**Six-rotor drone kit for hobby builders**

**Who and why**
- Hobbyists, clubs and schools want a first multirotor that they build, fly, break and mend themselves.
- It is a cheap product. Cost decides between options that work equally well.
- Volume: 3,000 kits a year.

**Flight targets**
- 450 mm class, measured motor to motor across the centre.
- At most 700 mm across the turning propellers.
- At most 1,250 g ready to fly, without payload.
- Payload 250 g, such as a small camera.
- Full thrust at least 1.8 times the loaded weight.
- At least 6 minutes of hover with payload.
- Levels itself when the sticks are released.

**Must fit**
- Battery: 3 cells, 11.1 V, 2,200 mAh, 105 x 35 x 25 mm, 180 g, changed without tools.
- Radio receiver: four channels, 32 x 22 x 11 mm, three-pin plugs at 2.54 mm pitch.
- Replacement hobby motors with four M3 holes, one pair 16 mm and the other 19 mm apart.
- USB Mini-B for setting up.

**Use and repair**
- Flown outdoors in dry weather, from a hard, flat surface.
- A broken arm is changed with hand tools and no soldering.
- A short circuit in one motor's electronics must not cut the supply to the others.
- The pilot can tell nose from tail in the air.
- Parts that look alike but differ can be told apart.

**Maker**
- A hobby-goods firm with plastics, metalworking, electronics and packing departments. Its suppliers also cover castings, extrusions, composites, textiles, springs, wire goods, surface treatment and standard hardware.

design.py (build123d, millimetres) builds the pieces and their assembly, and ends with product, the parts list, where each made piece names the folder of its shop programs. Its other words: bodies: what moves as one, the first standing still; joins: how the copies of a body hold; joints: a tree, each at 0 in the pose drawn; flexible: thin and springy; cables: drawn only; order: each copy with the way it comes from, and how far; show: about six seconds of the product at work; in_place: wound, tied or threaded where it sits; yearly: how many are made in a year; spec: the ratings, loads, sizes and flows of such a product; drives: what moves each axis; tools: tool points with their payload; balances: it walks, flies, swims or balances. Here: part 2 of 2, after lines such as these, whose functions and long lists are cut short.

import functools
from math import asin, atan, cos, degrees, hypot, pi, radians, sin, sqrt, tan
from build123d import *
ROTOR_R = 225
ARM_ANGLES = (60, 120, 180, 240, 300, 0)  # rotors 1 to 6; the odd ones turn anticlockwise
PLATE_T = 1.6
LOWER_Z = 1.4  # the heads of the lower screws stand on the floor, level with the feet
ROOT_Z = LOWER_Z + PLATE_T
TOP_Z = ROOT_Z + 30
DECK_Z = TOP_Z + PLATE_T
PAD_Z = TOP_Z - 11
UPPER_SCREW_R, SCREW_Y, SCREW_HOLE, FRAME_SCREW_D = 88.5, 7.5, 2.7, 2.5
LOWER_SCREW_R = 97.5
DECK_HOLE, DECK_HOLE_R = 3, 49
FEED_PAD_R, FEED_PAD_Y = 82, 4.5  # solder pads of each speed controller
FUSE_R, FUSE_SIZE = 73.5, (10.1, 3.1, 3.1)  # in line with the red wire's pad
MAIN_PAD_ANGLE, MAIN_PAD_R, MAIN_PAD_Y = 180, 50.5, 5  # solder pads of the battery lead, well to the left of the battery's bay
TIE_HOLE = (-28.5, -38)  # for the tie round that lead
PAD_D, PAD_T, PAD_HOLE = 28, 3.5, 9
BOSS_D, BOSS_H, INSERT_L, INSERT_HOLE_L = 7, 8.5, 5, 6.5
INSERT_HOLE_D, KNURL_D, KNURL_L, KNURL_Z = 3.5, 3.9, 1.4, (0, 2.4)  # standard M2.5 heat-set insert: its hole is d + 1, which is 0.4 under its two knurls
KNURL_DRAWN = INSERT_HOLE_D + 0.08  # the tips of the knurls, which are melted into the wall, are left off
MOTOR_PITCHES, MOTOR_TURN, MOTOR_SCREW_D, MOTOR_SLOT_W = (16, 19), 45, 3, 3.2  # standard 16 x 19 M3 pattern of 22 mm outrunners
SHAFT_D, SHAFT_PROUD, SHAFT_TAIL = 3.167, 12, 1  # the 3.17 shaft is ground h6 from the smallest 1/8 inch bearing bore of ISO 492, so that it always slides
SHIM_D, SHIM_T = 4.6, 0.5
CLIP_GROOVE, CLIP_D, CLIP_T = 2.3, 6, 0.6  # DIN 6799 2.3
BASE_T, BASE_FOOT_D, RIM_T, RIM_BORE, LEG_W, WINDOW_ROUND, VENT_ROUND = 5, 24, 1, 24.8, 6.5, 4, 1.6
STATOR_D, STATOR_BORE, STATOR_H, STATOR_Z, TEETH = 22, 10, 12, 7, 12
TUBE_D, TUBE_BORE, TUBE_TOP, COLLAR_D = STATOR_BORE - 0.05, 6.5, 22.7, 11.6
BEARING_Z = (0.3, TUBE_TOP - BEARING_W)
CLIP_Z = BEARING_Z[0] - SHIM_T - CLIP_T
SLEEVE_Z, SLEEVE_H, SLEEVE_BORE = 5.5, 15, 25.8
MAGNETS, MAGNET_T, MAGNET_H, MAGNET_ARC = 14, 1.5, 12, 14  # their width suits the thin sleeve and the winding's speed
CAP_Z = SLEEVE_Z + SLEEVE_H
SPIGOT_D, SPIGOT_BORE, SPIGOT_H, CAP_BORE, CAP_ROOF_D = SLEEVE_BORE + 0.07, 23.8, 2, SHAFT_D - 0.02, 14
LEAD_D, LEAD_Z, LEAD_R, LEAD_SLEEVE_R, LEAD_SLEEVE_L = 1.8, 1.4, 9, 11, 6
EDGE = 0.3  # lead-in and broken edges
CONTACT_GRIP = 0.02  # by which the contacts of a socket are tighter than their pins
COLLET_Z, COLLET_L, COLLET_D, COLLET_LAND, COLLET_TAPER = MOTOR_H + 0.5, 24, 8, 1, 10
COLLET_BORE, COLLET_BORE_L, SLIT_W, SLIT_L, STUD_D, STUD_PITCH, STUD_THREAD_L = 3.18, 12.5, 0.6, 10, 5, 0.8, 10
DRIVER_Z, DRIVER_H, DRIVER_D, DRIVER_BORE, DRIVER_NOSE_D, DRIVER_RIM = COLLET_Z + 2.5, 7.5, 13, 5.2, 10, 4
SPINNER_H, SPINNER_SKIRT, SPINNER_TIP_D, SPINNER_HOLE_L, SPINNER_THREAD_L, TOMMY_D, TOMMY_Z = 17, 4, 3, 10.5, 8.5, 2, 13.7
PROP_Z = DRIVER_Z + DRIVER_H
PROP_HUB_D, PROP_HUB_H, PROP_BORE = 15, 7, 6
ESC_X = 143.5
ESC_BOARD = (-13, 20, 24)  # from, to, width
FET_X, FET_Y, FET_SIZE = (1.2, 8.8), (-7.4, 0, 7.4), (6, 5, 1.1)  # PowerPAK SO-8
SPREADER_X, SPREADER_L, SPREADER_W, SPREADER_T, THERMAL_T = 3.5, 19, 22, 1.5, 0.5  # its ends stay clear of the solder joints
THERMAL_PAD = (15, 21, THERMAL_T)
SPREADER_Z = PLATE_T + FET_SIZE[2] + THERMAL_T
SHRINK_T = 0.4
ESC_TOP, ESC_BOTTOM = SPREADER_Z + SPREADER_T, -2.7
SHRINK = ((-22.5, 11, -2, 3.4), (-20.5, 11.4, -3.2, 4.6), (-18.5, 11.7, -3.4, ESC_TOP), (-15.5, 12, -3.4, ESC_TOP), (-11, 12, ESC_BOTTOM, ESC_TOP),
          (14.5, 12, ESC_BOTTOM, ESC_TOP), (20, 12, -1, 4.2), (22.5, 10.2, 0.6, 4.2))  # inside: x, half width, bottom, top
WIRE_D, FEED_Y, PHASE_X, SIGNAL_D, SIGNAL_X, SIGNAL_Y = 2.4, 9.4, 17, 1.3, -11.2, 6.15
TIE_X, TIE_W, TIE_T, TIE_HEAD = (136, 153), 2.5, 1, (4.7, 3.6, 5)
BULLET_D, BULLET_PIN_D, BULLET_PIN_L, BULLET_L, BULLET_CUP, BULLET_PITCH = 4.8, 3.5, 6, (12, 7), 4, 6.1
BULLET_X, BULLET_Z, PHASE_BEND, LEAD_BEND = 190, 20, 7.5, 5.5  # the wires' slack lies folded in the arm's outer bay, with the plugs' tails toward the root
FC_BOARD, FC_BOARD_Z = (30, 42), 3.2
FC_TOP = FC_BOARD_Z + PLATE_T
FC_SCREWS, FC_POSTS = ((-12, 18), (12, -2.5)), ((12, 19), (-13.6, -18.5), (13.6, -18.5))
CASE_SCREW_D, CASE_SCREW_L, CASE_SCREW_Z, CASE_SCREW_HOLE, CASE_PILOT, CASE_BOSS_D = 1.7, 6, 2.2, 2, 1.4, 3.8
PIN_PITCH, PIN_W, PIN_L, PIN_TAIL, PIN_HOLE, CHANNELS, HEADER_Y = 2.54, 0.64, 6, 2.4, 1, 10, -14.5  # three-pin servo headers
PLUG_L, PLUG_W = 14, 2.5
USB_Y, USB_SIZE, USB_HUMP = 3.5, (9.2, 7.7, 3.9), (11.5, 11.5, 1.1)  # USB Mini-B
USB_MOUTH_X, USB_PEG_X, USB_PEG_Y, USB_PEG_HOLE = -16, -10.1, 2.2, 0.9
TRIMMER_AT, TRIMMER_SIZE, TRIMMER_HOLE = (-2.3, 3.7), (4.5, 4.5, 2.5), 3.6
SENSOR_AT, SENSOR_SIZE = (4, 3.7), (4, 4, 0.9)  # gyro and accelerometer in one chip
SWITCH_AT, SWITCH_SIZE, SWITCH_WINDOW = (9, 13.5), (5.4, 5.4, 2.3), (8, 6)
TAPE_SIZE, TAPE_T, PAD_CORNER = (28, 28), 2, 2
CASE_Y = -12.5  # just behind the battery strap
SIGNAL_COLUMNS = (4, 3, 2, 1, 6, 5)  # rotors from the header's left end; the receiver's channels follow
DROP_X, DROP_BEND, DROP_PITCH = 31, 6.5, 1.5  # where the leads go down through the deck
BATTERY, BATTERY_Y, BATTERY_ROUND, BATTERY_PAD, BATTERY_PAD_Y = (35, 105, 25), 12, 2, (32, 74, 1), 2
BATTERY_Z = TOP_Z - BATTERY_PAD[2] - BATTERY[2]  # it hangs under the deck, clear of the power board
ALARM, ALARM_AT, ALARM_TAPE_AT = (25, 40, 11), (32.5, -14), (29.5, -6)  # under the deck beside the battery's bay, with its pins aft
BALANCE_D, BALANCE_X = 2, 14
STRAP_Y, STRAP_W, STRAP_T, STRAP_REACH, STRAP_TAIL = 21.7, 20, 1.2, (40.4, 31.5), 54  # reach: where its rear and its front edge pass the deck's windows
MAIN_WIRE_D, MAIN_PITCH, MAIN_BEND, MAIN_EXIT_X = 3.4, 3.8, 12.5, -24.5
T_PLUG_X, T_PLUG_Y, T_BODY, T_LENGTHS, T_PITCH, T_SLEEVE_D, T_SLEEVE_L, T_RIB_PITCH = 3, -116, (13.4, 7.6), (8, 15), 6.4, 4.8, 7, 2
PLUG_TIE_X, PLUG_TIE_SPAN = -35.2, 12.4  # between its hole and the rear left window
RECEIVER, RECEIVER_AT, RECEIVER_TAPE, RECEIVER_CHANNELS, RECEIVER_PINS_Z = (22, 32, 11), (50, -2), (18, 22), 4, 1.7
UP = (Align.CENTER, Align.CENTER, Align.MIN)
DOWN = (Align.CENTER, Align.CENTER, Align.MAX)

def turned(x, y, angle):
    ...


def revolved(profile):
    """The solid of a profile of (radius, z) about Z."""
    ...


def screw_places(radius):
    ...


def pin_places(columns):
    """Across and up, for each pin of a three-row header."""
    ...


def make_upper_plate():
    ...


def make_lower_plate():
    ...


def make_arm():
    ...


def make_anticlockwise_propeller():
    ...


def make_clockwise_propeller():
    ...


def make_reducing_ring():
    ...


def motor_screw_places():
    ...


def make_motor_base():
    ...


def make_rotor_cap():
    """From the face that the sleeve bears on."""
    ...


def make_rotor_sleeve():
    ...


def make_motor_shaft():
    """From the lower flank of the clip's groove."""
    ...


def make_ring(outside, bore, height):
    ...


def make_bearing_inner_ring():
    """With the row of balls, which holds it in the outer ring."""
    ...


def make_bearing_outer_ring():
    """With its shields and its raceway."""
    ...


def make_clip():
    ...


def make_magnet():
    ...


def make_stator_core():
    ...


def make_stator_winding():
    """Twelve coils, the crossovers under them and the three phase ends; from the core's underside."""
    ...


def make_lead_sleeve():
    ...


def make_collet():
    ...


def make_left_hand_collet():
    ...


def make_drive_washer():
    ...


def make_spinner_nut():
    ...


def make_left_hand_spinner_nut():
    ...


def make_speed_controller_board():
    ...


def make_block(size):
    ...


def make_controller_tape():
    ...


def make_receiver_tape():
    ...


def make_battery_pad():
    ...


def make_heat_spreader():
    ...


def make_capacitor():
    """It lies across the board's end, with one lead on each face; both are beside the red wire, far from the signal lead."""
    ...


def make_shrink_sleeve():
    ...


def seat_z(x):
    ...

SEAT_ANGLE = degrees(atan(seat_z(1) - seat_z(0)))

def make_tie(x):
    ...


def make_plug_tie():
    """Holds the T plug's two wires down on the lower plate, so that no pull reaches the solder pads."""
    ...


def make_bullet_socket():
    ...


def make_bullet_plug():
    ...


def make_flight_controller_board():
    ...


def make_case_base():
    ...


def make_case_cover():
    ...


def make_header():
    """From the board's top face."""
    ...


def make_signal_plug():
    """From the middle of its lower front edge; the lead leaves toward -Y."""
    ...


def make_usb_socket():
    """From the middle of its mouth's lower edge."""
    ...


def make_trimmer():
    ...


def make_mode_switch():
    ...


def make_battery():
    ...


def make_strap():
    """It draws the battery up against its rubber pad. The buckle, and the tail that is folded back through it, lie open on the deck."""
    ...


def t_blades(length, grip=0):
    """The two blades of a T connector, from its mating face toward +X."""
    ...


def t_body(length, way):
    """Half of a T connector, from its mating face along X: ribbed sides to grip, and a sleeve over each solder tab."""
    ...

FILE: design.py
def make_t_plug():
    body, blades = t_body(T_LENGTHS[0], -1), t_blades(T_LENGTHS[0])
    with BuildPart() as plug:
        add(body)
        add(blades)
    return plug.part


def make_t_socket():
    body, blades = t_body(T_LENGTHS[1], 1), t_blades(T_LENGTHS[0] + 1, CONTACT_GRIP)
    with BuildPart() as socket:
        add(body)
        add(blades, mode=Mode.SUBTRACT)
    return socket.part


def make_receiver():
    with BuildPart() as receiver:
        Box(*RECEIVER, align=UP)
        fillet(receiver.edges().filter_by(Axis.Z), 1.5)
        with BuildSketch(Plane.XZ.offset(RECEIVER[1] / 2)):
            with Locations(*((x, z + RECEIVER_PINS_Z) for x, z in pin_places(RECEIVER_CHANNELS))):
                Rectangle(PIN_W, PIN_W)
        extrude(amount=PIN_L)
    return receiver.part


# ======== Standard screws

def make_screw(d, length, head_d, head_h, key, crown):
    with BuildPart() as screw:
        Cylinder(head_d / 2, head_h, align=UP)
        fillet(screw.edges().sort_by(Axis.Z)[-1], crown)
        Cylinder(d / 2, length, align=DOWN)
        chamfer(screw.edges().sort_by(Axis.Z)[0], 0.12 * d)
        with BuildSketch(Plane.XY.offset(head_h)):
            RegularPolygon(key / 2, 6, major_radius=False)
        extrude(amount=-0.55 * head_h, mode=Mode.SUBTRACT)
    return screw.part


def make_insert():
    with BuildPart() as insert:
        Cylinder(INSERT_HOLE_D / 2 - 0.05, INSERT_L, align=DOWN)
        with Locations(*((0, 0, -z) for z in KNURL_Z)):
            Cylinder(KNURL_DRAWN / 2, KNURL_L, align=DOWN)
        Hole(FRAME_SCREW_D / 2)
    return insert.part


def make_case_screw():
    with BuildPart() as screw:
        add(revolved([(0, -CASE_SCREW_L), (CASE_SCREW_D / 2 - EDGE, -CASE_SCREW_L), (CASE_SCREW_D / 2, EDGE - CASE_SCREW_L), (CASE_SCREW_D / 2, 0), (1.6, 0), (1.6, 0.8), (1.1, 1.4), (0, 1.4)]))
        with Locations((0, 0, 1.4)), PolarLocations(0, 2, angular_range=180):
            Box(1.8, 0.4, 0.8, align=DOWN, mode=Mode.SUBTRACT)
    return screw.part


# ======== Places

FLIP = Rot(180, 0, 0)
ARMS = [Rot(0, 0, angle) for angle in ARM_ANGLES]
MOTORS = [arm * Pos(ROTOR_R, 0, PAD_Z) for arm in ARMS]
ESC_PLACE = Pos(ESC_X, 0, seat_z(ESC_X)) * Rot(0, -SEAT_ANGLE, 0) * Pos(0, 0, -ESC_TOP - SHRINK_T)
ESCS = [arm * ESC_PLACE for arm in ARMS]
BULLET_PLACES = [Pos(BULLET_X, k * BULLET_PITCH, BULLET_Z) * Rot(0, -90, 0) for k in (-1, 0, 1)]
UPPER_SCREWS = [Pos(x, y, TOP_Z) for x, y in screw_places(UPPER_SCREW_R)]
LOWER_SCREWS = [Pos(x, y, ROOT_Z) * FLIP for x, y in screw_places(LOWER_SCREW_R)]
CASE = Pos(0, CASE_Y, DECK_Z + TAPE_T)
BOARD_TOP = CASE * Pos(0, 0, FC_TOP)
RADIO = Pos(*RECEIVER_AT, ROOT_Z + TAPE_T)
T_PLACE = Pos(T_PLUG_X, T_PLUG_Y, 0)  # it hangs free on its wires behind the frame, so that two hands can part it
PLUG_PLACES = [*(BOARD_TOP * Pos(x, HEADER_Y - PIN_PITCH, 0) for x, _ in pin_places(CHANNELS)[::3]),
               *(RADIO * Pos(x, -RECEIVER[1] / 2, RECEIVER_PINS_Z) for x, _ in pin_places(RECEIVER_CHANNELS)[::3])]

if __name__ == "__main__":
    arm, anticlockwise, clockwise = make_arm(), make_anticlockwise_propeller(), make_clockwise_propeller()
    base, cap, sleeve, shaft, magnet = make_motor_base(), make_rotor_cap(), make_rotor_sleeve(), make_motor_shaft(), make_magnet()
    core, winding, lead_sleeve, clip = make_stator_core(), make_stator_winding(), make_lead_sleeve(), make_clip()
    outer_ring, inner_ring = make_bearing_outer_ring(), make_bearing_inner_ring()
    shim, insert = make_ring(SHIM_D, SHAFT_D + 0.05, SHIM_T), make_insert()
    collet, drive_washer, reducing_ring, spinner = make_collet(), make_drive_washer(), make_reducing_ring(), make_spinner_nut()
    left_collet, left_spinner = make_left_hand_collet(), make_left_hand_spinner_nut()
    esc_board, fet, capacitor, shrink = make_speed_controller_board(), make_block(FET_SIZE), make_capacitor(), make_shrink_sleeve()
    thermal_pad, spreader, fuse = make_block(THERMAL_PAD), make_heat_spreader(), make_block(FUSE_SIZE)
    inner_tie, outer_tie = make_tie(TIE_X[0]), make_tie(TIE_X[1])
    bullet_socket, bullet_plug, signal_plug, case_screw = make_bullet_socket(), make_bullet_plug(), make_signal_plug(), make_case_screw()
    upper_screw, lower_screw = make_screw(FRAME_SCREW_D, 6, 4.5, 2.5, 2, 0.25), make_screw(FRAME_SCREW_D, 6, 4.7, LOWER_Z, 1.5, 1.2)
    motor_screw = make_screw(MOTOR_SCREW_D, 8, 5.5, 3, 2.5, 0.3)
    assembly = Compound(children=[
        Pos(0, 0, LOWER_Z) * make_lower_plate(),  # Lower plate-1
        *[place * Pos(FUSE_R, -FEED_PAD_Y, ROOT_Z) * fuse for place in ARMS],  # Fuse
        Pos(0, 0, TOP_Z) * make_upper_plate(),  # Upper plate-1
        *[place * arm for place in ARMS],  # Arm
        *[place * insert for place in UPPER_SCREWS + LOWER_SCREWS],  # Insert
        *[place * Pos(0, 0, PLATE_T) * upper_screw for place in UPPER_SCREWS],  # Upper screw
        *[place * Pos(0, 0, PLATE_T) * lower_screw for place in LOWER_SCREWS],  # Lower screw
        *[place * base for place in MOTORS],  # Motor base
        *[place * Pos(x, y, -PAD_T) * FLIP * motor_screw for place in MOTORS for x, y in motor_screw_places()],  # Motor screw
        *[place * Pos(0, 0, z) * outer_ring for place in MOTORS for z in BEARING_Z],  # Bearing outer ring
        *[place * Pos(0, 0, z) * inner_ring for place in MOTORS for z in BEARING_Z],  # Bearing inner ring
        *[place * Pos(0, 0, STATOR_Z) * core for place in MOTORS],  # Stator core
        *[place * Pos(0, 0, STATOR_Z) * winding for place in MOTORS],  # Stator winding
        *[place * Pos(-LEAD_SLEEVE_R, 0, LEAD_Z) * lead_sleeve for place in MOTORS],  # Lead sleeve
        *[place * Pos(0, 0, CLIP_Z - 0.05) * shaft for place in MOTORS],  # Motor shaft
        *[place * Pos(0, 0, z) * shim for place in MOTORS for z in (CLIP_Z + CLIP_T, TUBE_TOP)],  # Shim washer
        *[place * Pos(0, 0, CLIP_Z) * clip for place in MOTORS],  # E-clip
        *[place * Pos(0, 0, CAP_Z) * cap for place in MOTORS],  # Rotor cap
        *[place * Pos(0, 0, SLEEVE_Z) * sleeve for place in MOTORS],  # Rotor sleeve
        *[place * Pos(0, 0, CAP_Z - SPIGOT_H - MAGNET_H) * Rot(0, 0, k * 360 / MAGNETS - MAGNET_ARC / 2) * magnet for place in MOTORS for k in range(MAGNETS)],  # Magnet
        *[place * Pos(0, 0, COLLET_Z) * collet for place in MOTORS[::2]],  # Collet
        *[place * Pos(0, 0, COLLET_Z) * left_collet for place in MOTORS[1::2]],  # Left-hand collet
        *[place * Pos(0, 0, DRIVER_Z) * drive_washer for place in MOTORS],  # Drive washer
        *[place * Pos(0, 0, PROP_Z) * reducing_ring for place in MOTORS],  # Reducing ring
        MOTORS[0] * Pos(0, 0, PROP_Z) * anticlockwise,  # Black anticlockwise propeller-1
        MOTORS[1] * Pos(0, 0, PROP_Z) * clockwise,  # Black clockwise propeller-1
        *[place * Pos(0, 0, PROP_Z) * anticlockwise for place in MOTORS[2::2]],  # Red anticlockwise propeller
        *[place * Pos(0, 0, PROP_Z) * clockwise for place in MOTORS[3::2]],  # Red clockwise propeller
        *[place * Pos(0, 0, PROP_Z + PROP_HUB_H) * spinner for place in MOTORS[::2]],  # Spinner nut
        *[place * Pos(0, 0, PROP_Z + PROP_HUB_H) * left_spinner for place in MOTORS[1::2]],  # Left-hand spinner nut
        *[place * esc_board for place in ESCS],  # Speed controller board
        *[place * Pos(FET_X[0], y, PLATE_T) * fet for place in ESCS for y in FET_Y],  # High-side transistor
        *[place * Pos(FET_X[1], y, PLATE_T) * fet for place in ESCS for y in FET_Y],  # Low-side transistor
        *[place * capacitor for place in ESCS],  # Input capacitor
        *[place * Pos(sum(FET_X) / 2, 0, SPREADER_Z - THERMAL_T) * thermal_pad for place in ESCS],  # Thermal pad
        *[place * Pos(SPREADER_X, 0, SPREADER_Z) * spreader for place in ESCS],  # Heat spreader
        *[place * shrink for place in ESCS],  # Shrink sleeve
        *[place * Pos(TIE_X[0], 0, 0) * inner_tie for place in ARMS],  # Inner cable tie
        *[place * Pos(TIE_X[1], 0, 0) * outer_tie for place in ARMS],  # Outer cable tie
        *[place * spot * bullet_socket for place in ARMS for spot in BULLET_PLACES],  # Bullet socket
        *[place * spot * bullet_plug for place in ARMS for spot in BULLET_PLACES],  # Bullet plug
        Pos(0, CASE_Y, DECK_Z) * make_controller_tape(),  # Controller tape-1
        CASE * make_case_base(),  # Case base-1
        CASE * Pos(0, 0, FC_BOARD_Z) * make_flight_controller_board(),  # Flight controller board-1
        BOARD_TOP * make_header(),  # Pin header-1
        BOARD_TOP * Pos(USB_MOUTH_X, USB_Y, 0) * make_usb_socket(),  # USB socket-1
        BOARD_TOP * Pos(*TRIMMER_AT, 0) * make_trimmer(),  # Gain trimmer-1
        BOARD_TOP * Pos(*SWITCH_AT, 0) * make_mode_switch(),  # Mode switch-1
        BOARD_TOP * Pos(*SENSOR_AT, 0) * make_block(SENSOR_SIZE),  # Motion sensor-1
        CASE * make_case_cover(),  # Case cover-1
        *[CASE * Pos(x, y, CASE_SCREW_Z) * FLIP * case_screw for x, y in FC_SCREWS],  # Case screw
        *[place * signal_plug for place in PLUG_PLACES],  # Signal plug
        Pos(*RECEIVER_AT, ROOT_Z) * make_receiver_tape(),  # Receiver tape-1
        RADIO * make_receiver(),  # Receiver-1
        Pos(0, BATTERY_PAD_Y, BATTERY_Z + BATTERY[2]) * make_battery_pad(),  # Battery pad-1
        Pos(*ALARM_TAPE_AT, TOP_Z - TAPE_T) * make_receiver_tape(),  # Alarm tape-1
        Pos(*ALARM_AT, TOP_Z - TAPE_T - ALARM[2]) * make_block(ALARM),  # Low-voltage alarm-1
        Pos(0, BATTERY_Y, BATTERY_Z) * make_battery(),  # Battery-1
        Pos(0, STRAP_Y, 0) * make_strap(),  # Battery strap-1
        T_PLACE * make_t_plug(),  # T plug-1
        Pos(PLUG_TIE_X, TIE_HOLE[1], 0) * Rot(0, 0, 90) * make_plug_tie(),  # Plug tie-1
        T_PLACE * make_t_socket(),  # T socket-1
    ])


# ======== Wiring

def way(place, *points):
    """Points of a cable on the frame, each (position, heading) in the coordinates of a place."""
    origin = place.position
    return [["frame", [round(v, 2) for v in (place * Pos(*at)).position], [round(v, 3) for v in ((place * Pos(*to)).position - origin).normalized()]] for at, to in points]


def cable(d, colour, *ways):
    return {"d": d, "finish": f"{colour} rubber", "through": [point for part in ways for point in part]}


HERE = Pos(0, 0, 0)
OUT, IN, FORE, AFT, ABOVE, BELOW = (1, 0, 0), (-1, 0, 0), (0, 1, 0), (0, -1, 0), (0, 0, 1), (0, 0, -1)
ON_BOARD, ON_PLATE = PLATE_T + WIRE_D / 2, ROOT_Z + WIRE_D / 2
ESC_END = SHRINK[-1][0]
CROSSED = (1, 0, 2)  # the red and the yellow lead change sockets on the clockwise rotors


def feed_wire(k, side, colour):
    return cable(WIRE_D, colour,
                 way(ESCS[k], ((ESC_BOARD[0] + 2.5, side * FEED_Y, ON_BOARD), IN), ((-ESC_END, side * FEED_Y, ON_BOARD - 0.9), IN)),
                 way(ARMS[k], ((LOWER_SCREW_R + 3, side * 2.2, ON_PLATE + 0.6), IN), ((LOWER_SCREW_R - 3, side * 2.2, ON_PLATE + 0.6), IN), ((FEED_PAD_R, side * FEED_PAD_Y, ON_PLATE), IN)))


def phase_wire(k, n):
    """Out along the bottom of the outer bay, and in a half circle up into its socket."""
    x, y = BULLET_X + BULLET_L[0], (n - 1) * BULLET_PITCH
    return cable(WIRE_D, "#2f4fb5",
                 way(ESCS[k], ((PHASE_X, FET_Y[n], ON_BOARD), OUT), ((ESC_END, FET_Y[n], ON_BOARD), OUT)),
                 way(ARMS[k], ((BULLET_X, y, BULLET_Z - 2 * PHASE_BEND), OUT), ((x, y, BULLET_Z - 2 * PHASE_BEND), OUT), ((x + PHASE_BEND, y, BULLET_Z - PHASE_BEND), ABOVE),
                     ((x, y, BULLET_Z), IN), ((x - BULLET_CUP, y, BULLET_Z), IN)))


def motor_lead(k, n, colour):
    """In over the connectors, and in a half circle down into its plug."""
    socket = CROSSED[n] if k % 2 else n
    x, y0, y1, over = BULLET_X - BULLET_L[1], (n - 1) * LEAD_D, (socket - 1) * BULLET_PITCH, (socket - n) * LEAD_D
    return cable(LEAD_D, colour,
                 way(MOTORS[k], ((-LEAD_R, y0, LEAD_Z), IN), ((-LEAD_SLEEVE_R - LEAD_SLEEVE_L, y0, LEAD_Z), IN)),
                 way(ARMS[k], ((x + 2 * BULLET_L[1], (y0 + y1 - over) / 2, PAD_Z + LEAD_Z + 3.8 + over), (-10, y1 - y0, 4.5)), ((x, y1, BULLET_Z + 2 * LEAD_BEND), IN),
                     ((x - LEAD_BEND, y1, BULLET_Z + LEAD_BEND), BELOW), ((x, y1, BULLET_Z), OUT), ((x + BULLET_CUP, y1, BULLET_Z), OUT)))


def plug_tail(number):
    return (PLUG_PLACES[number] * Pos(0, -PLUG_L, 1.5 * PIN_PITCH)).position


def drop(column):
    """The side to which a lead of the flight controller turns, and the y at which it goes down."""
    side, rank = (-1, column) if column < len(SIGNAL_COLUMNS) // 2 else (1, CHANNELS - 1 - column)
    return side, plug_tail(column).Y - DROP_BEND - rank * DROP_PITCH


def through_window(column):
    """From a plug of the flight controller sideways over the deck, and down through the window at a rear arm's root: no lead enters the battery's bay."""
    tail, (side, y) = plug_tail(column), drop(column)
    return way(HERE, (tail, AFT), ((tail.X + side * (tail.Y - y), y, tail.Z), (side, 0, 0)), ((side * (DROP_X - DROP_BEND), y, tail.Z), (side, 0, 0)),
               ((side * DROP_X, y, tail.Z - DROP_BEND), BELOW), ((side * DROP_X, y, TOP_Z), BELOW))


def signal_lead(k):
    column = SIGNAL_COLUMNS.index(k + 1)
    side, y = drop(column)
    to_rear_arm = [((DROP_X, y, 24), BELOW)]
    to_side_arm = [((DROP_X + 9, y, 24), OUT), ((62, -30, 22), (0.3, 1, -0.1)), ((73, -6, 15), (1, 1, -0.3))]
    to_front_arm = [((DROP_X + 5, y, 28), OUT), ((50, y + 14, 28), FORE), ((50, 25, 27), FORE), ((41, 63, 16), (0, 1, -0.35))]
    between = (to_rear_arm, to_side_arm, to_front_arm)[round(sin(radians(ARM_ANGLES[k]))) + 1]
    return cable(SIGNAL_D, "#7a2a2a", through_window(column), way(HERE, *(((side * at[0], *at[1:]), (side * to[0], *to[1:])) for at, to in between)),
                 way(ARMS[k], ((LOWER_SCREW_R - 8, 0, 11), (1, 0, -0.15)), ((LOWER_SCREW_R + 5, 0, 9), (1, 0, -0.1))),
                 way(ESCS[k], ((-ESC_END, SIGNAL_Y, ON_BOARD - 0.5), OUT), ((SIGNAL_X, SIGNAL_Y, PLATE_T + SIGNAL_D / 2), OUT)))


def receiver_lead(n):
    column, tail = CHANNELS - 1 - n, plug_tail(CHANNELS + n)
    y = drop(column)[1]
    return cable(SIGNAL_D, "#d07a28", through_window(column),
                 way(HERE, ((DROP_X, y, tail.Z + DROP_BEND), BELOW), ((DROP_X + DROP_BEND, y, tail.Z), OUT), ((tail.X, y + tail.X - DROP_X - DROP_BEND, tail.Z), FORE), (tail, FORE)))


def main_wires(side, colour):
    """From the battery's rear end round to its socket; and from the plug forward, beside the battery's bay and under the tie, to the lower plate."""
    y, z, laid, apart = T_PLUG_Y + side * T_PITCH / 2, T_BODY[1] / 2, ROOT_Z + MAIN_WIRE_D / 2, side * MAIN_PITCH / 2
    socket_tail, tail, bend = T_PLUG_X + T_LENGTHS[1] + T_SLEEVE_L, T_PLUG_X - T_LENGTHS[0] - T_SLEEVE_L, MAIN_BEND - apart
    start = (BATTERY[0] / 4 - apart, BATTERY_Y - BATTERY[1] / 2, BATTERY_Z + BATTERY[2] - 5)
    pad = turned(MAIN_PAD_R, -side * MAIN_PAD_Y, MAIN_PAD_ANGLE)
    return [cable(MAIN_WIRE_D, colour, way(HERE, (start, AFT), ((20 - 1.2 * apart, -78 - 1.3 * apart, 17), (0.7, -1, -0.5)), ((socket_tail + bend, y + bend, z + 2), (0, -1, -0.25)), ((socket_tail, y, z), IN))),
            cable(MAIN_WIRE_D, colour, way(HERE, ((tail, y, z), IN), ((tail - bend, y + bend, z + 0.4), FORE), ((MAIN_EXIT_X + apart, -76, laid), FORE), ((PLUG_TIE_X + apart, TIE_HOLE[1] - TIE_W, laid), FORE),
                                           ((PLUG_TIE_X + apart, pad[1] + pad[0] - PLUG_TIE_X - apart, laid), FORE), ((*pad, laid), IN)))]


def balance_lead():
    """From the battery's rear end, in a half circle forward to the alarm's pins."""
    x, y, z = ALARM_AT[0], BATTERY_Y - BATTERY[1] / 2, TOP_Z - TAPE_T - ALARM[2] / 2
    bend = (x - BALANCE_X) / 2
    return cable(BALANCE_D, "black", way(HERE, ((BALANCE_X, y, z), AFT), ((x - bend, y - bend, z), OUT), ((x, y, z), FORE), ((x, ALARM_AT[1] - ALARM[1] / 2, z), FORE)))


# ======== Product

def copies(name, k, each):
    """The copies of a piece that belong to rotor k, counted from 0."""
    return [f"{name}-{k * each + n + 1}" for n in range(each)]


def every(name, count):
    return copies(name, 0, count)


SIX = range(len(ARM_ANGLES))
PROPELLERS = ["Black anticlockwise propeller-1", "Black clockwise propeller-1", "Red anticlockwise propeller-1", "Red clockwise propeller-1", "Red anticlockwise propeller-2", "Red clockwise propeller-2"]
# The clockwise rotors have left-hand threads, so that drag tightens every nut
COLLETS = [f"{('Collet', 'Left-hand collet')[k % 2]}-{k // 2 + 1}" for k in SIX]
SPINNERS = [f"{('Spinner nut', 'Left-hand spinner nut')[k % 2]}-{k // 2 + 1}" for k in SIX]
STUD_THREAD = {"male": True, "d": STUD_D, "pitch": STUD_PITCH, "from": [0, 0, COLLET_L - STUD_THREAD_L], "to": [0, 0, COLLET_L]}
NUT_THREAD = {"male": False, "d": STUD_D, "pitch": STUD_PITCH, "from": [0, 0, 0], "to": [0, 0, SPINNER_THREAD_L]}


def rotor_body(k):
    return [PROPELLERS[k], COLLETS[k], SPINNERS[k], *copies("Magnet", k, MAGNETS), *copies("Bearing inner ring", k, 2), *copies("Shim washer", k, 2),
            *(f"{name}-{k + 1}" for name in ("Motor shaft", "E-clip", "Rotor cap", "Rotor sleeve", "Drive washer", "Reducing ring"))]


def arm_joins(k):
    n = k + 1
    fets = copies("High-side transistor", k, 3) + copies("Low-side transistor", k, 3)
    # the inserts are melted in until they are flush
    return [*([insert, f"Arm-{n}", "press"] for insert in copies("Insert", k, 2) + copies("Insert", k + len(SIX), 2)),
            # the outer rings, the shaft and the sleeve are pressed in with retaining compound, the shaft into its cap down to a stop in the press's fixture;
            # the lower shim is chosen from 0.4 to 0.6 thick for 0.05 of end play, and each bell is balanced with a dab of epoxy
            *([ring, f"Motor base-{n}", "press"] for ring in copies("Bearing outer ring", k, 2)),
            # the oiled shaft slides through both inner rings, so no press force passes the balls; cap, shims and E-clip hold it endwise
            [f"Stator core-{n}", f"Motor base-{n}", "glue"],
            [f"Motor shaft-{n}", f"Rotor cap-{n}", "press"], [f"Rotor cap-{n}", f"Rotor sleeve-{n}", "press"], [f"E-clip-{n}", f"Motor shaft-{n}", "snap"],
            *([magnet, f"Rotor sleeve-{n}", "glue"] for magnet in copies("Magnet", k, MAGNETS)),
            [f"Reducing ring-{n}", PROPELLERS[k], "press"],
            [COLLETS[k], f"Motor shaft-{n}", "clamp"],  # closed by its taper and the spinner nut, not by a screw across the slit
            *([part, f"Speed controller board-{n}", "solder"] for part in (*fets, f"Input capacitor-{n}")),
            *([f"Thermal pad-{n}", part, "glue"] for part in (*fets, f"Heat spreader-{n}")),
            *([f"{tie} cable tie-{n}", f"{part}-{n}", "tie"] for tie in ("Inner", "Outer") for part in ("Arm", "Shrink sleeve")),
            # spring contacts, which a hand parts
            *([plug, socket, "press"] for plug, socket in zip(copies("Bullet plug", k, 3), copies("Bullet socket", k, 3)))]


def put(names, side, travel):
    return {"put": names if isinstance(names, list) else [names], "from": side, "travel": travel}


def heading(place, to):
    return [round(v, 4) for v in (place * Pos(*to)).position - place.position]


def arm_steps(k):
    """Bell, motor and speed controller are built aside, and then go on their arm."""
    n, inward, top = k + 1, heading(ARMS[k], IN), heading(ESCS[k], ABOVE)
    outer, inner, shims = copies("Bearing outer ring", k, 2), copies("Bearing inner ring", k, 2), copies("Shim washer", k, 2)
    return [
        {"group": f"bell {n}", "steps": [{"put": [f"Rotor cap-{n}"]}, put(f"Motor shaft-{n}", ABOVE, 35), put(f"Rotor sleeve-{n}", BELOW, 25), put(copies("Magnet", k, MAGNETS), BELOW, 25), put(shims[1], BELOW, 30)]},
        {"group": f"motor {n}", "steps": [{"put": [f"Motor base-{n}"]}, put([outer[0], inner[0]], BELOW, 10), put([outer[1], inner[1]], ABOVE, 10), put([f"Stator core-{n}", f"Stator winding-{n}"], ABOVE, 30),
                                          put(f"Lead sleeve-{n}", inward, 10), put(f"@bell {n}", ABOVE, 35), put(shims[0], BELOW, 6), put(f"E-clip-{n}", inward, 20)]},
        {"group": f"speed controller {n}", "steps": [{"put": [f"Speed controller board-{n}"]}, put(copies("High-side transistor", k, 3) + copies("Low-side transistor", k, 3), top, 10),
                                                     put(f"Input capacitor-{n}", heading(ESCS[k], IN), 10), put(f"Thermal pad-{n}", top, 10), put(f"Heat spreader-{n}", top, 10),
                                                     {"put": [f"Shrink sleeve-{n}"], "in_place": "threaded"}]},  # slid on wide, then shrunk
        {"group": f"arm {n}", "steps": [{"put": [f"Arm-{n}"]}, put(copies("Insert", k, 2), ABOVE, 10), put(copies("Insert", k + len(SIX), 2), BELOW, 10), put(f"@motor {n}", ABOVE, 20),
                                        put(copies("Motor screw", k, 4), BELOW, 30),  # these and the frame's screws go in with threadlocker
                                        put(f"@speed controller {n}", BELOW, 20),
                                        {"put": [f"Inner cable tie-{n}", f"Outer cable tie-{n}"], "in_place": "tied"},
                                        put(copies("Bullet socket", k, 3), ABOVE, 25), {"put": copies("Bullet plug", k, 3), "path": [heading(ARMS[k] * BULLET_PLACES[0], (0, 0, BULLET_PIN_L + 0.5)), [0, 0, 25]]}]},
        put(f"@arm {n}", ABOVE, 40), put(copies("Lower screw", k, 2), BELOW, 12)]


def propeller_steps(k):
    return [{"group": f"propeller {k + 1}", "steps": [{"put": [PROPELLERS[k]]}, put(f"Reducing ring-{k + 1}", BELOW, 6)]}, put(f"@propeller {k + 1}", ABOVE, 25)]


GOLD = "#e0951c anodised aluminium"
BEARING, STATOR = "ball bearing R2-5ZZ 3.175 x 7.938 x 3.571", "wound stator 2212, 12 slots, 13 turns, delta, 1000 KV, 11.1 V 12 A"

product = {
    "name": "Hexacopter kit, 450 mm",
    "yearly": 3000,
    "pieces": {
        "Lower plate": {"folder": "lower_plate", "material": "FR4", "finish": "black plastic"},
        "Fuse": {"bought": "surface-mount fuse 20 A, 10.1 x 3.1 x 3.1", "material": "ceramic", "finish": "white plastic", "grams": 0.3},
        "Upper plate": {"folder": "upper_plate", "material": "FR4", "finish": "black plastic"},
        "Arm": {"folder": "arm", "material": "PA6-GF30", "finish": "#eeecdc plastic"},
        "Insert": {"bought": "INSERT M2.5x5"},
        "Upper screw": {"bought": "ISO4762 M2.5x6"},
        "Lower screw": {"bought": "ISO7380 M2.5x6"},
        "Motor base": {"folder": "motor_base", "material": "aluminium 6061-T6", "finish": GOLD,
                       "threads": [{"male": False, "d": MOTOR_SCREW_D, "pitch": 0.5, "from": [x, y, 0], "to": [x, y, BASE_T]} for x, y in motor_screw_places()]},
        "Motor screw": {"bought": "ISO4762 M3x8"},

        "Bearing outer ring": {"bought": BEARING, "material": "bearing steel", "finish": "steel", "grams": 0.55},
        "Bearing inner ring": {"bought": BEARING, "material": "bearing steel", "finish": "steel", "grams": 0.25},
        "Stator core": {"bought": STATOR, "material": "electrical steel", "finish": "#3f6b4a paint", "grams": 12},
        "Stator winding": {"bought": STATOR, "material": "copper", "finish": "copper", "grams": 7},
        "Lead sleeve": {"bought": "heat-shrink tube 5 x 6", "material": "polyolefin", "finish": "black rubber", "grams": 0.05, "flexible": True},
        "Motor shaft": {"folder": "motor_shaft", "material": "stainless steel 420", "finish": "stainless steel"},
        "Shim washer": {"bought": "brass shim washer 3.2 x 4.6 x 0.5", "material": "brass", "finish": "brass", "grams": 0.04},
        "E-clip": {"bought": "DIN6799 2.3"},
        "Rotor cap": {"folder": "rotor_cap", "material": "aluminium 6061-T6", "finish": GOLD},
        "Rotor sleeve": {"folder": "rotor_sleeve", "material": "mild steel S235", "finish": "nickel"},
        "Magnet": {"bought": "neodymium arc magnet N38SH 12 x 3 x 1.5", "material": "neodymium", "finish": "nickel", "grams": 0.4},
        "Collet": {"folder": "collet", "material": "aluminium 7075-T6", "finish": "aluminium", "threads": [STUD_THREAD]},
        "Left-hand collet": {"folder": "left_hand_collet", "material": "aluminium 7075-T6", "finish": "aluminium", "threads": [{**STUD_THREAD, "left": True}]},
        "Drive washer": {"folder": "drive_washer", "material": "aluminium 6061-T6", "finish": "aluminium"},
        "Reducing ring": {"folder": "reducing_ring", "material": "PA6", "finish": "black plastic"},
        "Black anticlockwise propeller": {"folder": "anticlockwise_propeller", "material": "PA6-GF30", "finish": "#24262b plastic"},
        "Black clockwise propeller": {"folder": "clockwise_propeller", "material": "PA6-GF30", "finish": "#24262b plastic"},
        "Red anticlockwise propeller": {"folder": "anticlockwise_propeller", "material": "PA6-GF30", "finish": "#c4201f plastic"},
        "Red clockwise propeller": {"folder": "clockwise_propeller", "material": "PA6-GF30", "finish": "#c4201f plastic"},
        "Spinner nut": {"folder": "spinner_nut", "material": "aluminium 6061-T6", "finish": "aluminium", "threads": [NUT_THREAD]},
        "Left-hand spinner nut": {"folder": "left_hand_spinner_nut", "material": "aluminium 6061-T6", "finish": "aluminium", "threads": [{**NUT_THREAD, "left": True}]},
        "Speed controller board": {"folder": "speed_controller_board", "material": "FR4", "finish": "green plastic"},
        "High-side transistor": {"bought": "P-channel MOSFET Si7141DP 20 V 60 A", "material": "epoxy and copper", "finish": "black plastic", "grams": 0.1},
        "Low-side transistor": {"bought": "N-channel MOSFET Si7336ADP 30 V 30 A", "material": "epoxy and copper", "finish": "black plastic", "grams": 0.1},
        "Input capacitor": {"bought": "electrolytic capacitor 330 uF 25 V, 8 x 11", "material": "aluminium", "finish": "black plastic", "grams": 1},
        "Thermal pad": {"bought": "self-adhesive thermal pad 15 x 21 x 0.5", "material": "acrylic thermal tape", "finish": "grey rubber", "grams": 0.4},
        "Heat spreader": {"folder": "heat_spreader", "material": "aluminium 5052-H32", "finish": "aluminium"},
        "Shrink sleeve": {"bought": "heat-shrink tube 25 x 45", "material": "polyolefin", "finish": "#232326 plastic", "grams": 1.4, "flexible": True},
        "Inner cable tie": {"bought": "cable tie 2.5 x 160, nylon, 80 N", "material": "pa66", "finish": "white plastic", "grams": 0.4, "flexible": True},
        "Outer cable tie": {"bought": "cable tie 2.5 x 160, nylon, 80 N", "material": "pa66", "finish": "white plastic", "grams": 0.4, "flexible": True},
        "Bullet socket": {"bought": "bullet connector socket 3.5 mm 40 A, sleeved", "material": "brass", "finish": "black rubber", "grams": 0.7},
        "Bullet plug": {"bought": "bullet connector plug 3.5 mm 40 A, sleeved", "material": "brass", "finish": "black rubber", "grams": 0.6},
        "Controller tape": {"folder": "controller_tape", "material": "foam", "finish": "black foam"},
        "Case base": {"folder": "case_base", "material": "PC", "finish": "#a9b0b0 translucent plastic"},
        "Flight controller board": {"folder": "flight_controller_board", "material": "FR4", "finish": "black plastic"},
        "Pin header": {"bought": "pin header 3x10, 2.54 mm pitch, angled", "material": "brass and nylon", "finish": "black plastic", "grams": 3},
        "USB socket": {"bought": "USB Mini-B socket", "material": "steel", "finish": "nickel", "grams": 0.8},
        "Gain trimmer": {"bought": "trimmer potentiometer 3314J 10k", "material": "ceramic", "finish": "white plastic", "grams": 0.15},
        "Mode switch": {"bought": "DIP switch, 3 ways, 1.27 mm pitch", "material": "nylon", "finish": "black plastic", "grams": 0.15},
        "Motion sensor": {"bought": "gyro and accelerometer MPU-6050, 3.3 V, 4 x 4 x 0.9", "material": "epoxy and copper", "finish": "black plastic", "grams": 0.04},
        "Case cover": {"folder": "case_cover", "material": "PC", "finish": "#a9b0b0 translucent plastic"},
        "Case screw": {"bought": "thread-forming screw for plastics PB 1.7 x 6, pan head, flat end", "material": "steel", "finish": "nickel", "grams": 0.16,
                       "threads": [{"male": True, "d": CASE_SCREW_D, "pitch": -0.64, "from": [0, 0, 0], "to": [0, 0, -CASE_SCREW_L]}]},
        "Signal plug": {"bought": "servo plug, 3 pins, 2.54 mm pitch, 3 A", "material": "nylon", "finish": "black plastic", "grams": 0.4},
        "Receiver tape": {"folder": "receiver_tape", "material": "foam", "finish": "black foam"},
        "Receiver": {"bought": "2.4 GHz radio receiver, 4 channels, 5 V 30 mA, with failsafe", "material": "ABS", "finish": "black plastic", "grams": 7},
        "Battery pad": {"folder": "battery_pad", "material": "rubber", "finish": "black rubber"},
        "Alarm tape": {"folder": "receiver_tape", "material": "foam", "finish": "black foam"},
        "Low-voltage alarm": {"bought": "low-voltage alarm for 2 to 8 lithium cells, 40 x 25 x 11, adjustable", "material": "ABS", "finish": "black plastic", "grams": 9},
        "Battery": {"bought": "lithium polymer battery 3S 11.1 V 2200 mAh 35C", "material": "lithium polymer", "finish": "#2b3550 plastic", "grams": 180},
        "Battery strap": {"bought": "hook-and-loop strap 20 x 250 with buckle", "material": "nylon webbing", "finish": "#d6cf2a fabric", "grams": 5, "flexible": True},
        "T plug": {"bought": "T connector plug 60 A, 75 A peak", "material": "nylon", "finish": "#b01e28 plastic", "grams": 2},
        "Plug tie": {"bought": "cable tie 2.5 x 160, nylon, 80 N", "material": "pa66", "finish": "white plastic", "grams": 0.25, "flexible": True},
        "T socket": {"bought": "T connector socket 60 A, 75 A peak", "material": "nylon", "finish": "#b01e28 plastic", "grams": 2.5},
    },
    "bodies": {"frame": ["Lower plate-1"], **{f"rotor {k + 1}": rotor_body(k) for k in SIX}},
    "joins": [*(join for k in SIX for join in arm_joins(k)),
              *([part, "Lower plate-1", "solder"] for part in every("Fuse", 6)),
              ["Controller tape-1", "Upper plate-1", "glue"], ["Controller tape-1", "Case base-1", "glue"],
              *([part, "Flight controller board-1", "solder"] for part in ("Pin header-1", "USB socket-1", "Gain trimmer-1", "Mode switch-1", "Motion sensor-1")),
              # the signal plugs and the T connector hold by spring contacts, and the strap by its hooks and loops
              *([plug, "Pin header-1" if n < CHANNELS else "Receiver-1", "press"] for n, plug in enumerate(every("Signal plug", len(PLUG_PLACES)))),
              ["Receiver tape-1", "Lower plate-1", "glue"], ["Receiver tape-1", "Receiver-1", "glue"], ["Battery pad-1", "Upper plate-1", "glue"],
              ["Alarm tape-1", "Upper plate-1", "glue"], ["Alarm tape-1", "Low-voltage alarm-1", "glue"],
              ["Battery strap-1", "Battery-1", "tie"], ["Battery strap-1", "Upper plate-1", "tie"],
              ["T plug-1", "T socket-1", "press"], ["Plug tie-1", "Lower plate-1", "tie"]],
    "joints": [{"name": f"rotor {k + 1}", "type": "hinge", "on": "frame", "moves": f"rotor {k + 1}", "at": list(MOTORS[k].position), "axis": ABOVE} for k in SIX],
    # 1000 rpm/V gives 0.00955 N m/A: 10 A steady and 12 A peak, less 0.5 A idle; 0.9 x 11.1 V gives 10,000 rpm.
    # At full throttle a propeller turns 9,300 rpm, takes 0.07 N m and lifts 4.8 N.
    "drives": [{"joint": f"rotor {k + 1}", "by": [f"Stator core-{k + 1}", f"Rotor sleeve-{k + 1}"], "rated": 0.09, "peak": 0.11, "speed": 60000, "brake": False} for k in SIX],
    "tools": [{"on": "Upper plate-1", "at": [0, DECK_HOLE_R, DECK_Z], "payload_kg": 0.25}],  # a small camera, strapped to the deck ahead of the flight controller
    "balances": True,
    # 11.1 V, 15 A in hover with payload, 47 A at full throttle, 72 A if all six motors peak: battery (77 A), T connector, 14 AWG pair, copper of the lower plate,
    # then a 20 A fuse and a 16 AWG pair to each speed controller (12 A).
    # Motors 1 to 6: three half-bridges on speed controllers 1 to 6, three blue 16 AWG wires, bullet connectors, 20 AWG leads; the idle phase gives the rotor's place.
    # All six controllers and stators are alike: motors 2, 4 and 6 run clockwise because their red and yellow leads are crossed at the connectors.
    # 5 V, 0.15 A: a linear regulator on each speed controller. All six feed the flight controller (15 mA) and the receiver (30 mA) through the three-core leads
    # and a diode each (4.8 V), and any one of them is enough.
    # 3.3 V, 5 mA: a regulator on the flight controller, for the gyro and accelerometer, whose bus passes a level shifter.
    # Throttle: header outputs M1 to M6, one three-core lead each. Sticks: four three-core leads from the receiver.
    # Battery: a bare hobby pack, charged outside the aircraft; the receiver's aerial is left out
    # Each speed controller measures the battery through a divider: under 10.8 V at rest it beeps through its motor and will not start, but it never cuts a running motor.
    # The pilot times the flight, 7 minutes on a full pack, and the alarm on the balance lead is set to sound at 3.5 V a cell. The firmware is no part of this design.
    # Stop: the sticks disarm, a lost link cuts the throttle, and the T connector isolates. There are no brakes, encoders or fans.
    "cables": [*main_wires(1, "#b81f24"), *main_wires(-1, "black"), balance_lead(),
               *(feed_wire(k, side, colour) for k in SIX for side, colour in ((-1, "#b81f24"), (1, "black"))),
               *(phase_wire(k, n) for k in SIX for n in range(3)),
               *(motor_lead(k, n, colour) for k in SIX for n, colour in enumerate(("#b81f24", "#d8cf3a", "black"))),
               *(signal_lead(k) for k in SIX), *(receiver_lead(n) for n in range(RECEIVER_CHANNELS))],
    "order": [{"put": ["Lower plate-1"]}, put(every("Fuse", 6), ABOVE, 10), put("Receiver tape-1", ABOVE, 10), {"put": ["Plug tie-1"], "in_place": "tied"},
              *(step for k in SIX for step in arm_steps(k)),
              put("Receiver-1", ABOVE, 40), *(put(plug, AFT, 10) for plug in every("Signal plug", len(PLUG_PLACES))[CHANNELS:]),
              {"group": "deck", "steps": [{"put": ["Upper plate-1"]}, put("Battery pad-1", BELOW, 10), put("Alarm tape-1", BELOW, 10), put("Low-voltage alarm-1", BELOW, 20)]},
              put("@deck", ABOVE, 50), put(every("Upper screw", 12), ABOVE, 12), put("Controller tape-1", ABOVE, 10),
              {"group": "controller board", "steps": [{"put": ["Flight controller board-1"]}, put(["Pin header-1", "USB socket-1", "Gain trimmer-1", "Mode switch-1", "Motion sensor-1"], ABOVE, 15)]},
              {"group": "flight controller", "steps": [{"put": ["Case base-1"]}, put("@controller board", ABOVE, 15), put("Case cover-1", ABOVE, 15), put(every("Case screw", 2), BELOW, 10)]},
              put("@flight controller", ABOVE, 20), *(put(plug, AFT, 15) for plug in every("Signal plug", CHANNELS)),
              put(COLLETS, ABOVE, 20), put(every("Drive washer", 6), ABOVE, 30), *(step for k in SIX for step in propeller_steps(k)), put(SPINNERS, ABOVE, 15),
              # the battery goes in and out at the rear, its lead trailing
              put("Battery-1", AFT, 145), {"put": ["Battery strap-1"], "in_place": "threaded"}, put("T plug-1", ABOVE, 30),
              {"put": ["T socket-1"], "path": [[T_LENGTHS[0] + 1, 0, 0], [0, 0, 30]]}],
    "show": [{"move": {f"rotor {k + 1}": turns[k % 2] * 360 for k in SIX}, "seconds": 2, "steady": True} for turns in ((2, -2), (6, -6), (11, -9))],
    "spec": {"grams": 1110, "volts": 11.1,
             "loads": [{"on": "Motor base-1", "newtons": 5, "way": ABOVE}]},
}
